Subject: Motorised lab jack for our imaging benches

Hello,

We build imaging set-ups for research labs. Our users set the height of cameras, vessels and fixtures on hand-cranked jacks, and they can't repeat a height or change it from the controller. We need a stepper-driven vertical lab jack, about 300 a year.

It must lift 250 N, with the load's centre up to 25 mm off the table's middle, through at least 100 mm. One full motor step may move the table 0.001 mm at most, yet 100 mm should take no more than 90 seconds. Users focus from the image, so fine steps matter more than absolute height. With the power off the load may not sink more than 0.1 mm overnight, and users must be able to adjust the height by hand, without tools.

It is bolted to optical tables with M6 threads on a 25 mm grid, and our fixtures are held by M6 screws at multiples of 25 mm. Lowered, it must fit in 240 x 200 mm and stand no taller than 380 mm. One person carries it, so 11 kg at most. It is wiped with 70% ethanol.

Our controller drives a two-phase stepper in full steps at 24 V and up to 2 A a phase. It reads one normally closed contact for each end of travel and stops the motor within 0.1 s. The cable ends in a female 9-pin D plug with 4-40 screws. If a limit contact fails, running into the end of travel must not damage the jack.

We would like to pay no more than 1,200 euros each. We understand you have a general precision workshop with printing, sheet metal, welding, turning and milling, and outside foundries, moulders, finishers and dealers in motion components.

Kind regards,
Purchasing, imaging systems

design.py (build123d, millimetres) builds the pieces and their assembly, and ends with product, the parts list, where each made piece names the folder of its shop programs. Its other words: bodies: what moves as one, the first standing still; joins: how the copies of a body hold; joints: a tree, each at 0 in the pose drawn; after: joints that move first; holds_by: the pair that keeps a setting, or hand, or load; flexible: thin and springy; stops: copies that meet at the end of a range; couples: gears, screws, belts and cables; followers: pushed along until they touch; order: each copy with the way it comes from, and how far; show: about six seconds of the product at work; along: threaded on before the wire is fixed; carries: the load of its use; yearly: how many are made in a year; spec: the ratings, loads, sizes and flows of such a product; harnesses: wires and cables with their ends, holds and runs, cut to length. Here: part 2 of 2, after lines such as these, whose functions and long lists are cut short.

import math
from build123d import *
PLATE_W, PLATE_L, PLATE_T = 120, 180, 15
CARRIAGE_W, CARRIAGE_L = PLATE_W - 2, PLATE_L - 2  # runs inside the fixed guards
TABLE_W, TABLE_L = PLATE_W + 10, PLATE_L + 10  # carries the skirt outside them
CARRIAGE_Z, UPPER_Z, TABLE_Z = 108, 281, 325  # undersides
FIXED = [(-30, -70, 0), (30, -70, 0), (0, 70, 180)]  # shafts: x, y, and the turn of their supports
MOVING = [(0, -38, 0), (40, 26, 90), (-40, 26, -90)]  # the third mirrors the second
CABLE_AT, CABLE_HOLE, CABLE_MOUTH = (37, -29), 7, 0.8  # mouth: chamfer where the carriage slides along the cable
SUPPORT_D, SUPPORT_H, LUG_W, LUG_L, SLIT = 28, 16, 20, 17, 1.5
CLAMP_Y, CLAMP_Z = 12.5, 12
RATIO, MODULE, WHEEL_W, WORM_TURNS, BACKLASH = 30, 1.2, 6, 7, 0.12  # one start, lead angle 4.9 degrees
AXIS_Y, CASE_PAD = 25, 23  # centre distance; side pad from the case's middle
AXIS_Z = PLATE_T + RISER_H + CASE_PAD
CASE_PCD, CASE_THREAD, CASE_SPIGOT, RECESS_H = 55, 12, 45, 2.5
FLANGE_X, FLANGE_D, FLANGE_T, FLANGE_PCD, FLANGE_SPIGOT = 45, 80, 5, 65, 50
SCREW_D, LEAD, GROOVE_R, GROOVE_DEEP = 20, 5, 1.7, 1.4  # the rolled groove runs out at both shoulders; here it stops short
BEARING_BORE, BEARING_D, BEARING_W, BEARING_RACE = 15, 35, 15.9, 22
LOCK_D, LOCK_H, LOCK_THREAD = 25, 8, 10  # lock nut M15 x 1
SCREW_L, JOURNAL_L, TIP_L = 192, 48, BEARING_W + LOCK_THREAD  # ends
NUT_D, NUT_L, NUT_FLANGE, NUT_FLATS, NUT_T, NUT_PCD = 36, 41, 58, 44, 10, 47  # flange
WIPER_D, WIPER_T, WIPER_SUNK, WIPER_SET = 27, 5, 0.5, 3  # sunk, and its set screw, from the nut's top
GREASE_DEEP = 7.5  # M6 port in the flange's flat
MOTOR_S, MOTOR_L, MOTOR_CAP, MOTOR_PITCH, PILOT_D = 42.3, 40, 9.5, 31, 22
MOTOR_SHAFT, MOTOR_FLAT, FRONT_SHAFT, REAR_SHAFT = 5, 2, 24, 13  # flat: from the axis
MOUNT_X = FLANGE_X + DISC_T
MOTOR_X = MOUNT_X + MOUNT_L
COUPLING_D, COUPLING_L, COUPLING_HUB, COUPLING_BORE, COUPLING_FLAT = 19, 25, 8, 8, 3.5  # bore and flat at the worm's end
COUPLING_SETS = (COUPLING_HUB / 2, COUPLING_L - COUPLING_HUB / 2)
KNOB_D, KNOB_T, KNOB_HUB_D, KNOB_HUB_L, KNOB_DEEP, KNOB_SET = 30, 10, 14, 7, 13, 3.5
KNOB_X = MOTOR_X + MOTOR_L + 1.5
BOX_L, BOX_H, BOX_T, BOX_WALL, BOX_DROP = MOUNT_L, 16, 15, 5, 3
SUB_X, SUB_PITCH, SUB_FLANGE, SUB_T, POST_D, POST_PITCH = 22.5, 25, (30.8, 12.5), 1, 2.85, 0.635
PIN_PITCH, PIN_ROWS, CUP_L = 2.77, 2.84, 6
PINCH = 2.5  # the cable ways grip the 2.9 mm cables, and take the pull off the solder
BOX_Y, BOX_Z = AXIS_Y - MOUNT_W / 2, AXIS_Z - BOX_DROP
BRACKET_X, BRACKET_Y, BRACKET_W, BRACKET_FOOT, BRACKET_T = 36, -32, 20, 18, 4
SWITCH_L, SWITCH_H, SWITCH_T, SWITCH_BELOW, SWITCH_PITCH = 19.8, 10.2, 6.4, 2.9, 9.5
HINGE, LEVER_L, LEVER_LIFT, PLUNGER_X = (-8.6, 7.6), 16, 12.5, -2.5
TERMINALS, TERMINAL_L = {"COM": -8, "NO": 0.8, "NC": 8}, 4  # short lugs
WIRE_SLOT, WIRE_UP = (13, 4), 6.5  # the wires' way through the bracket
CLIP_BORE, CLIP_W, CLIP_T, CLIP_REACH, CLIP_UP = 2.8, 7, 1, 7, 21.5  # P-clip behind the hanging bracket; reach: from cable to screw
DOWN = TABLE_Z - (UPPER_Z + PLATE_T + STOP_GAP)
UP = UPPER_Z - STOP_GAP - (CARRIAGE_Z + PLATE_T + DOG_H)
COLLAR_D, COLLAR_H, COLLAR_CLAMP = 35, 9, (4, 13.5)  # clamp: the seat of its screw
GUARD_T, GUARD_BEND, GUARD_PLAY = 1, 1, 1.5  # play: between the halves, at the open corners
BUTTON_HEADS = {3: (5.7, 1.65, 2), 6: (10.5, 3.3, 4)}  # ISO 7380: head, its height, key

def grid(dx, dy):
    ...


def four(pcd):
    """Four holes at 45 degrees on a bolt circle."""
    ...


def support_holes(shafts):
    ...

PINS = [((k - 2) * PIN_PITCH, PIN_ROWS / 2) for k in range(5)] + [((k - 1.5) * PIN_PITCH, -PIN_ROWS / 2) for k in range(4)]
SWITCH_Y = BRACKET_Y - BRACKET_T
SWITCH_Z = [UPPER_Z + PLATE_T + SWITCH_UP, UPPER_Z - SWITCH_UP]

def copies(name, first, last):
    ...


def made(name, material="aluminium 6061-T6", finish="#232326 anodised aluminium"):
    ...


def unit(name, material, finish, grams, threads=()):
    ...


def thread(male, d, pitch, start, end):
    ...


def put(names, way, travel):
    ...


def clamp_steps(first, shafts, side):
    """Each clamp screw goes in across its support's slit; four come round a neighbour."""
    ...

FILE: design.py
def supports_step(first, way):
    return put(copies("Shaft support", first, first + 2), way, 30)


def support_screw_steps(first, shafts, side):
    """Between two plates each screw comes in from the nearest open side."""
    ways = [[0, math.copysign(50, y), 0] if shafts is FIXED else [math.copysign(60, x), 0, 0] for x, y in support_holes(shafts)]
    return [{"put": [f"Support screw-{k}"], "path": [[0, 0, 35 * side], way]} for k, way in enumerate(ways, 2 * first - 1)]


def bush_steps(first):
    return [*[put([f"Ball bush-{k}", f"Bush seal-{k}"], ABOVE, 40) for k in range(first, first + 3)], put(copies("Bush screw", 4 * first - 3, 4 * first + 8), ABOVE, 20)]


def switch_steps(k, way):
    return [put([f"Switch bracket-{k}"], way, 30), put(copies("Bracket screw", 2 * k - 1, 2 * k), way, 35),
            put([f"Switch case-{k}", f"Switch lever-{k}", f"Switch terminals-{k}"], FRONT, 60), put(copies("Switch screw", 2 * k - 1, 2 * k), FRONT, 60)]


def guard_screw_steps(first):
    return [put([f"Guard screw-{k}"], way, 20) for k, way in enumerate((LEFT, FRONT, RIGHT, BACK), first)]


def cups(pins):
    """Solder cups behind the connector."""
    y, at = BOX_Y - BOX_T + CUP_L, {k: PINS[k - 1] for k in pins}
    places = {str(k): [MOUNT_X + SUB_X + u, y, BOX_Z + v] for k, (u, v) in at.items()}
    return {"on": "Connector pins-1", "by": "solder", "at": [sum(c) / len(places) for c in zip(*places.values())], "out": [0, 1, 0], "pins": places}


def lugs(k, z, side):
    """The two outer lugs of a limit switch: closed in travel, open at the limit or when a wire breaks."""
    places = {name: [BRACKET_X + TERMINALS[name], SWITCH_Y - SWITCH_T / 2, z + side * (SWITCH_BELOW + TERMINAL_L)] for name in ("COM", "NC")}
    return {"on": f"Switch terminals-{k}", "by": "solder", "at": [sum(c) / 2 for c in zip(*places.values())], "out": [0, 1, side], "pins": places}


ABOVE, BELOW, FRONT, BACK, RIGHT, LEFT = [0, 0, 1], [0, 0, -1], [0, -1, 0], [0, 1, 0], [1, 0, 0], [-1, 0, 0]
GEARBOX = f"worm gearbox 025, ratio {RATIO}, self-locking, bore 11, motor 56 B14, 10 N m"
BALL_SCREW = f"ball screw and nut 20 x 5, thread {SCREW_L} long, ends machined to order, 15.2 kN"
BEARING = "double-row angular contact bearing 3202-2RS, 15 x 35 x 15.9, static thrust 10 kN"  # a stall in mid travel makes 7 kN
MOTOR = "NEMA stepper motor 17, 42 x 40, double D shaft 5, 0.42 N m, 24 V 1.7 A"
BUSH = "linear ball bush 16 x 28 x 37, square flange, 774 N"
SWITCH = "lever microswitch 20 x 10, short solder lugs, 5 A"
CONNECTOR = "D-sub 9 male panel connector, solder cups, 3 A"
RATED_LOAD = 300  # newtons on the table
PER_MM = 360 * RATIO / LEAD  # degrees of the motor for 1 mm of lift
KNOB_GRIP = [KNOB_X + KNOB_HUB_L + KNOB_T / 2, AXIS_Y, AXIS_Z + KNOB_D / 2]

product = {
    "name": "Motorized vertical lab jack",
    "yearly": 300,
    "pieces": {
        **made("Base plate"), **made("Carriage plate"), **made("Upper plate"), **made("Table"), **made("Riser"),
        **made("Adapter disc"), **made("Motor mount"), **made("Knob"), **made("Connector box"), **made("Limit dog"), **made("Bearing cap"),
        **made("Fixed shaft", "hardened shaft steel", "chrome"), **made("Moving shaft", "hardened shaft steel", "chrome"),
        **made("Input shaft", "steel C45", "blackened steel"), **made("Switch bracket", "aluminium 6063-T6"),
        **made("Plain guard", "aluminium 5754"), **made("Motor guard", "aluminium 5754"), **made("Table skirt", "aluminium 5754"),
        "Shaft support": unit("flanged shaft support SHF16, slit clamp", "aluminium", "#c8c8c6 paint", 27, [thread(False, 4, 0.7, [-SLIT / 2, CLAMP_Y, CLAMP_Z], [-LUG_W / 2, CLAMP_Y, CLAMP_Z])]),
        "Ball bush": unit(BUSH, "bearing steel", "nickel", 104),
        "Bush seal": unit(BUSH, "rubber NBR", "black rubber", 0.5),
        "Gearbox case": unit(GEARBOX, "die-cast aluminium", "aluminium", 480, [thread(False, 6, 1, [x, y, s * CASE_PAD], [x, y, s * (CASE_PAD - CASE_THREAD)]) for x, y in four(CASE_PCD) for s in (-1, 1)]),
        "Gearbox wheel": unit(GEARBOX, "cast iron and bronze", "bronze", 125),
        "Gearbox worm": unit(GEARBOX, "case-hardening steel", "steel", 60),
        "Ball screw": unit(BALL_SCREW, "bearing steel", "bright steel", 480, [thread(True, SCREW_D, LEAD, [0, 0, 0], [0, 0, SCREW_L]), thread(True, BEARING_BORE, 1, [0, 0, SCREW_L + TIP_L], [0, 0, SCREW_L + BEARING_W - 1])]),
        "Ball nut": unit(BALL_SCREW, "bearing steel", "#5a5c5e steel", 338, [
            thread(False, SCREW_D, LEAD, [0, 0, -NUT_T], [0, 0, NUT_L - WIPER_SUNK - WIPER_T]),
            thread(False, 3, 0.5, [NUT_D / 2, 0, NUT_L - WIPER_SET], [WIPER_D / 2, 0, NUT_L - WIPER_SET]),
            thread(False, 6, 1, [-NUT_FLATS / 2, 0, -NUT_T / 2], [GREASE_DEEP - NUT_FLATS / 2, 0, -NUT_T / 2])]),
        "Nut wiper": unit(BALL_SCREW, "acetal (POM)", "#d8d2b0 plastic", 1.8),
        "Grease nipple": unit("grease nipple M6, DIN 71412 B, 45 degrees", "zinc steel", "zinc steel", 6.1, [thread(True, 6, 1, [0, 0, -5.5], [0, 0, 0])]),
        "Bearing inner ring": unit(BEARING, "bearing steel", "ground steel", 22),
        "Bearing outer ring": unit(BEARING, "bearing steel", "ground steel", 44),
        "Lock nut": unit("precision lock nut M15 x 1, 25 x 8, radial screws", "alloy steel 42CrMo4", "blackened steel", 19, [thread(False, BEARING_BORE, 1, [0, 0, 0], [0, 0, LOCK_H])]),
        "Stop collar": unit("slit clamp collar 20 x 35 x 9, for an M4 screw 12.9, 4 kN", "steel C45", "blackened steel", 40, [thread(False, 4, 0.7, [-SLIT / 2, COLLAR_CLAMP[1], 0], [-11, COLLAR_CLAMP[1], 0])]),
        "Coupling": unit("flexible beam coupling 19 x 25, bores 5 and 8, set screws M4, 1 N m, offset 0.2", "aluminium", "aluminium", 14,
                         [thread(False, 4, 0.7, [0, COUPLING_D / 2, z], [0, bore / 2, z]) for bore, z in zip((COUPLING_BORE, MOTOR_SHAFT), COUPLING_SETS)]),
        "Cable clip": {**unit("nylon P-clip 2.8 mm, 7 wide, M3, black", "pa6", "black plastic", 0.2), "flexible": True},
        "Output key": unit("parallel key DIN6885 A 4 x 4 x 20, steel C45", "steel C45", "steel", 2.4),
        "Input key": unit("parallel key DIN6885 A 3 x 3 x 16, steel C45", "steel C45", "steel", 1.1),
        "Motor caps": unit(MOTOR, "die-cast aluminium", "aluminium", 55, [thread(False, 3, 0.5, [x, y, 0], [x, y, 4.5]) for x, y in grid(MOTOR_PITCH, MOTOR_PITCH)]),
        "Motor stator": unit(MOTOR, "laminated steel", "black paint", 215),
        "Motor lead outlet": unit(MOTOR, "PA6", "white plastic", 0.2),
        "Motor shaft": unit(MOTOR, "stainless steel 303", "ground steel", 12),
        "Connector shell": unit(CONNECTOR, "steel", "#cbbf95 plated steel", 3),
        "Connector insert": unit(CONNECTOR, "pbt", "white plastic", 1),
        "Connector pins": unit(CONNECTOR, "brass", "gold", 0.8),
        "Connector post": unit("D-sub jack post 4-40", "brass", "nickel", 0.8, [thread(True, POST_D, POST_PITCH, [0, 0, 0], [0, 0, 0.5 - SUB_T - BOX_WALL])]),
        "Switch case": unit(SWITCH, "pbt", "black plastic", 1.3),
        "Switch lever": unit(SWITCH, "stainless steel 301", "stainless steel", 0.15),
        "Switch terminals": unit(SWITCH, "brass", "silver-plated", 0.14),
        **{name: {"bought": size, "finish": "stainless steel"} for name, size in {
            "Support screw": "ISO4762 M5x20", "Clamp screw": "ISO4762 M4x16", "Bush screw": "ISO4762 M4x12", "Gearbox screw": "ISO4762 M6x40",
            "Nut screw": "ISO7380 M6x20", "Cap screw": "ISO4762 M4x12", "Flange stud": "ISO4026 M5x16", "Flange nut": "ISO4035 M5", "Motor screw": "ISO4762 M3x16",
            "Box screw": "ISO4762 M2.5x20", "Bracket screw": "ISO4762 M3x10", "Clip screw": "ISO7380 M3x5", "Guard screw": "ISO7380 M3x5"}.items()},
        **{name: {"bought": size, "finish": "blackened steel"} for name, size in {
            "Mount screw": "ISO4762 M4x40", "Dog screw": "ISO4762 M5x20", "Switch screw": "ISO4762 M2x10", "Collar screw": "ISO4762 M4x12",
            "Coupling set screw": "ISO4026 M4x5", "Knob set screw": "ISO4026 M3x4", "Wiper screw": "ISO4026 M3x3"}.items()},
    },
    "bodies": {
        "frame": ["Base plate-1"],
        "rotor": ["Motor shaft-1", "Coupling-1", *copies("Coupling set screw", 1, 2), "Input shaft-1", "Input key-1", "Gearbox worm-1", "Knob-1", "Knob set screw-1"],
        "spindle": ["Ball screw-1", "Gearbox wheel-1", "Output key-1", "Bearing inner ring-1", "Lock nut-1", *copies("Stop collar", 1, 2), *copies("Collar screw", 1, 2)],
        "cage": ["Carriage plate-1", "Table-1", "Ball nut-1", "Nut wiper-1", "Wiper screw-1", "Grease nipple-1", "Limit dog-1", "Dog screw-1", *copies("Nut screw", 1, 4), *copies("Moving shaft", 1, 3),
                 *copies("Table skirt", 1, 2), *copies("Guard screw", 9, 12),
                 *copies("Ball bush", 1, 3), *copies("Bush seal", 1, 3), *copies("Bush screw", 1, 12),
                 *[c for k in (4, 10) for c in copies("Shaft support", k, k + 2) + copies("Clamp screw", k, k + 2) + copies("Support screw", 2 * k - 1, 2 * k + 4)]],
        "low lever": ["Switch lever-1"],
        "high lever": ["Switch lever-2"],
    },
    "joins": [*[[f"Shaft support-{3 * row + k}", f"{shaft} shaft-{k}", "clamp"] for row, shaft in enumerate(("Fixed", "Moving", "Fixed", "Moving")) for k in (1, 2, 3)],
              *[[f"Stop collar-{k}", "Ball screw-1", "clamp"] for k in (1, 2)],
              *[[screw, "Coupling-1", "glue"] for screw in copies("Coupling set screw", 1, 2)], ["Knob set screw-1", "Knob-1", "glue"],  # thread locker on what turns
              ["Connector insert-1", "Connector shell-1", "crimp"], ["Connector pins-1", "Connector insert-1", "press"]],
    "joints": [
        {"name": "motor", "type": "hinge", "on": "frame", "moves": "rotor", "at": [MOTOR_X, AXIS_Y, AXIS_Z], "axis": LEFT, "range": [-DOWN * PER_MM, UP * PER_MM]},
        {"name": "screw", "type": "hinge", "on": "frame", "moves": "spindle", "at": [0, 0, AXIS_Z], "axis": BELOW, "holds_by": ["Gearbox wheel-1", "Gearbox worm-1"]},
        {"name": "lift", "type": "slide", "on": "frame", "moves": "cage", "at": [0, 0, CARRIAGE_Z], "axis": ABOVE, "range": [-DOWN, UP]},
        *[{"name": name, "type": "hinge", "on": "frame", "moves": f"{name[:-6]} lever", "at": [BRACKET_X + HINGE[0], SWITCH_Y - SWITCH_T / 2, z + s * HINGE[1]], "axis": [0, s, 0], "range": [0, 10.5]}
          for name, z, s in (("low limit", SWITCH_Z[0], 1), ("high limit", SWITCH_Z[1], -1))],
    ],
    "couples": [
        {"follows": "screw", "drive": "motor", "ratio": 1 / RATIO, "between": ["Gearbox wheel-1", "Gearbox worm-1"]},
        {"follows": "lift", "drive": "screw", "ratio": LEAD / 360, "between": ["Ball nut-1", "Ball screw-1"]},
    ],
    "followers": [
        {"joint": "low limit", "between": ["Switch lever-1", "Table-1"], "toward": -1},
        {"joint": "high limit", "between": ["Switch lever-2", "Limit dog-1"], "toward": -1},
    ],
    "stops": [
        {"joint": "lift", "at": -DOWN, "between": ["Ball nut-1", "Stop collar-1"]},
        {"joint": "lift", "at": UP, "between": ["Ball nut-1", "Stop collar-2"]},
    ],
    # The screw's foot is the datum. Each row of supports floats in its screw holes until the bored plates have placed its shafts,
    # and is tightened with the carriage run to that end; the table's row is slackened and tightened again at the bottom of travel.
    "order": [
        {"put": ["Base plate-1"]},
        put(["Riser-1"], ABOVE, 30),
        {"group": "gearbox", "steps": [{"put": ["Gearbox case-1", "Gearbox wheel-1", "Gearbox worm-1"]}, put(["Adapter disc-1"], RIGHT, 20),
                                       put(copies("Flange nut", 1, 2), ABOVE, 30), put(copies("Flange nut", 3, 4), BELOW, 30), put(copies("Flange stud", 1, 4), RIGHT, 25)]},
        put(["@gearbox"], ABOVE, 30),
        put(copies("Gearbox screw", 1, 4), BELOW, 50),
        supports_step(1, ABOVE),
        put(copies("Fixed shaft", 1, 3), ABOVE, 30),
        {"group": "screw", "steps": [
            {"put": ["Ball screw-1", "Ball nut-1", "Nut wiper-1"]}, put(["Wiper screw-1"], RIGHT, 10), put(["Grease nipple-1"], LEFT, 10),
            put(["Stop collar-1"], BELOW, 65), put(["Output key-1"], BACK, 10)]},
        {"group": "carriage", "steps": [
            {"put": ["Carriage plate-1"]}, *bush_steps(1), put(["Limit dog-1"], ABOVE, 20), put(["Dog screw-1"], ABOVE, 30),
            put(["@screw"], BELOW, 220), put(copies("Nut screw", 1, 4), BELOW, 30)]},
        put(["@carriage"], ABOVE, 260),
        *support_screw_steps(1, FIXED, 1),
        *clamp_steps(1, FIXED, 1),
        supports_step(4, ABOVE),
        put(["Stop collar-2"], ABOVE, 45),
        supports_step(7, ABOVE),
        {"group": "upper plate", "steps": [
            {"put": ["Upper plate-1"]}, put(["Bearing inner ring-1", "Bearing outer ring-1"], BELOW, 30), put(["Bearing cap-1"], BELOW, 20), put(copies("Cap screw", 1, 4), BELOW, 20),
            *bush_steps(4), *switch_steps(1, ABOVE), *switch_steps(2, BELOW)]},
        put(["@upper plate"], ABOVE, 60),
        put(["Lock nut-1"], ABOVE, 20),
        *support_screw_steps(7, FIXED, -1),
        *clamp_steps(7, FIXED, -1),
        put(copies("Moving shaft", 1, 3), ABOVE, 200),
        *support_screw_steps(4, MOVING, 1),
        *clamp_steps(4, MOVING, 1),
        put(["Cable clip-1"], BACK, 10),
        put(["Clip screw-1"], BACK, 10),
        {"group": "table", "steps": [{"put": ["Table-1"]}, supports_step(10, BELOW), put(copies("Support screw", 19, 24), BELOW, 25)]},
        put(["@table"], ABOVE, 30),
        *clamp_steps(10, MOVING, -1),
        {"group": "coupling", "steps": [{"put": ["Input shaft-1"]}, put(["Input key-1"], BACK, 10), put(["Coupling-1"], RIGHT, 15), put(["Coupling set screw-1"], BACK, 10)]},
        {"group": "motor", "steps": [
            {"put": ["Motor caps-1", "Motor stator-1", "Motor lead outlet-1", "Motor shaft-1"]},
            put(["Motor mount-1"], LEFT, 50), put(copies("Motor screw", 1, 4), LEFT, 50), put(["@coupling"], LEFT, 40), put(["Coupling set screw-2"], BACK, 35),
            put(["Knob-1"], RIGHT, 20), put(["Knob set screw-1"], BACK, 20)]},
        put(["@motor"], RIGHT, 50),
        put(copies("Mount screw", 1, 4), RIGHT, 90),
        put(["Connector box-1"], FRONT, 30),
        put(copies("Box screw", 1, 2), FRONT, 25),
        put(["Connector shell-1", "Connector insert-1", "Connector pins-1"], FRONT, 15),  # soldered in front of the box, then pushed home
        put(copies("Connector post", 1, 2), FRONT, 15),
        put(copies("Collar screw", 1, 2), LEFT, 70),
        put(["Plain guard-1"], LEFT, 150),
        put(["Motor guard-1"], RIGHT, 150),
        *guard_screw_steps(1),
        *guard_screw_steps(5),
        put(["Table skirt-1"], LEFT, 150),
        put(["Table skirt-2"], RIGHT, 150),
        *guard_screw_steps(9),
    ],
    "harnesses": [
        {"name": "Motor leads", "after": "Mount screw-4",
         "ends": {"motor": {"on": "Motor lead outlet-1", "by": "lead", "at": [MOTOR_X + MOTOR_L - 6, AXIS_Y - MOTOR_S / 2 - 1.5, AXIS_Z], "out": [-1, -0.4, 0], "row": ABOVE, "pitch": 1.1},
                  "plug": cups(range(6, 10))},
         "holds": {"box": {"by": "Connector box-1", "at": [MOTOR_X - 1, BOX_Y - PINCH / 2, BOX_Z], "along": LEFT, "after": "Box screw-2"}},
         "runs": [{"via": ["motor", 38, [MOTOR_X + 12, -3, AXIS_Z - 1], "box"], "cover": "sleeve"},
                  ["box", 40, [MOTOR_X - 7, BOX_Y - 3, BOX_Z - 3], [MOTOR_X - 24, BOX_Y - 2, BOX_Z - 3], "plug"]],
         "wires": [[net, f"motor.{k}", f"plug.{k + 5}", f"AWG26 {colour}", 1.7] for k, (net, colour) in enumerate((("A+", "red"), ("A-", "blue"), ("B+", "green"), ("B-", "yellow")), 1)]},
        {"name": "Limit cable", "after": "Clamp screw-6",
         "ends": {"low": lugs(1, SWITCH_Z[0], -1), "high": lugs(2, SWITCH_Z[1], 1), "plug": cups(range(1, 5))},
         "holds": {"clip": {"by": "Cable clip-1", "at": [CABLE_AT[0], BRACKET_Y + CLIP_T + CLIP_BORE / 2, UPPER_Z - CLIP_UP], "along": BELOW, "after": "Clip screw-1"},
                   "box": {"by": "Connector box-1", "at": [MOUNT_X + 6, BOX_Y - 8, BOX_Z], "along": RIGHT, "after": "Box screw-2"}},
         "runs": [{"via": ["low", 54, [BRACKET_X, BRACKET_Y - 2, UPPER_Z + PLATE_T + WIRE_UP], [*CABLE_AT, UPPER_Z + PLATE_T - 2], "clip"], "cover": "sleeve"},
                  {"via": ["high", 29, [BRACKET_X, BRACKET_Y - 2, UPPER_Z - WIRE_UP], [BRACKET_X - 2, BRACKET_Y + 5, UPPER_Z - 9], "clip"], "cover": "sleeve"},
                  {"via": ["clip", 225, [*CABLE_AT, CARRIAGE_Z], [*CABLE_AT, AXIS_Z + 15], [FLANGE_X - 3, -20, BOX_Z + 2], [MOUNT_X - 2, -17, BOX_Z], "box"], "cover": "sleeve"},
                  ["box", 38, [MOUNT_X + 13, BOX_Y - 4, BOX_Z + 2], [MOTOR_X - 10, BOX_Y - 2, BOX_Z + 3], "plug"]],
         "wires": [[net, end, f"plug.{k}", f"AWG26 {colour}", 0.02] for k, (net, end, colour) in enumerate(
             (("LOW", "low.NC", "brown"), ("LOW COM", "low.COM", "black"), ("HIGH", "high.NC", "grey"), ("HIGH COM", "high.COM", "blue")), 1)]},
    ],
    "show": [{"move": {"motor": 720}, "seconds": 1}, {"move": {"motor": UP * PER_MM}, "seconds": 2.5}, {"move": {"motor": -DOWN * PER_MM}, "seconds": 2.5}, {"move": {"motor": 0}, "seconds": 0.5}],
    "carries": [{"on": ["Table-1"], "newtons": RATED_LOAD}],
    "spec": {
        "size": [None, TABLE_L + 2 * (GUARD_T + BUTTON_HEADS[3][1]), TABLE_Z + PLATE_T], "grams": 10150, "volts": 24, "watts": 10,
        "mates": [["Table-1", "M6"], ["Motor mount-1", "NEMA 17"], ["Adapter disc-1", "PCD 65"]],
        "wetted": [], "range_c": [5, 40], "meets": ["ethanol"],
        "loads": [{"on": "Table-1", "newtons": RATED_LOAD}, {"joint": "motor", "newton_metres": 0.42}],
        "work": [{"drive": "motor", "by": "motor", "out": "lift", "travel": DOWN + UP, "newtons": RATED_LOAD, "rated": 210}],  # running torque at 600 rpm, 1.7 mm/s
        "acts": [
            {"act": "lift", "mate": "bench", "grip": "Carriage plate-1", "at": [0, -CARRIAGE_L / 2, CARRIAGE_Z + PLATE_T / 2], "by": ["weight"], "curve": [[0, 0], [1, 92], [100, 92]], "source": "worked"},  # with the guards off
            {"act": "push the controller's plug in", "mate": "D-sub 9 plug", "hold": "Base plate-1", "by": ["contact springs of the plug"], "curve": [[0, 0], [2, 3], [3, 20], [5.5, 15], [6, 40]], "source": "worked"},
            {"act": "raise by the knob", "joint": "motor", "from": 0, "to": PER_MM, "grip": "Knob-1", "at": KNOB_GRIP, "hold": "Base plate-1",
             "by": ["motor detent", "gearbox seals", "grease"], "curve": [[0, 0], [2, 20], [20, 25], [22, 65], [40, 50], [PER_MM, 50]], "source": "worked"},
            {"act": "lower by the knob", "joint": "motor", "from": PER_MM, "to": 0, "grip": "Knob-1", "at": KNOB_GRIP, "hold": "Base plate-1",
             "by": ["motor detent", "gearbox seals", "grease"], "curve": [[PER_MM, 0], [PER_MM - 2, 20], [PER_MM - 20, 25], [PER_MM - 22, 60], [PER_MM - 40, 47], [0, 47]], "source": "worked"},
        ],
    },
}
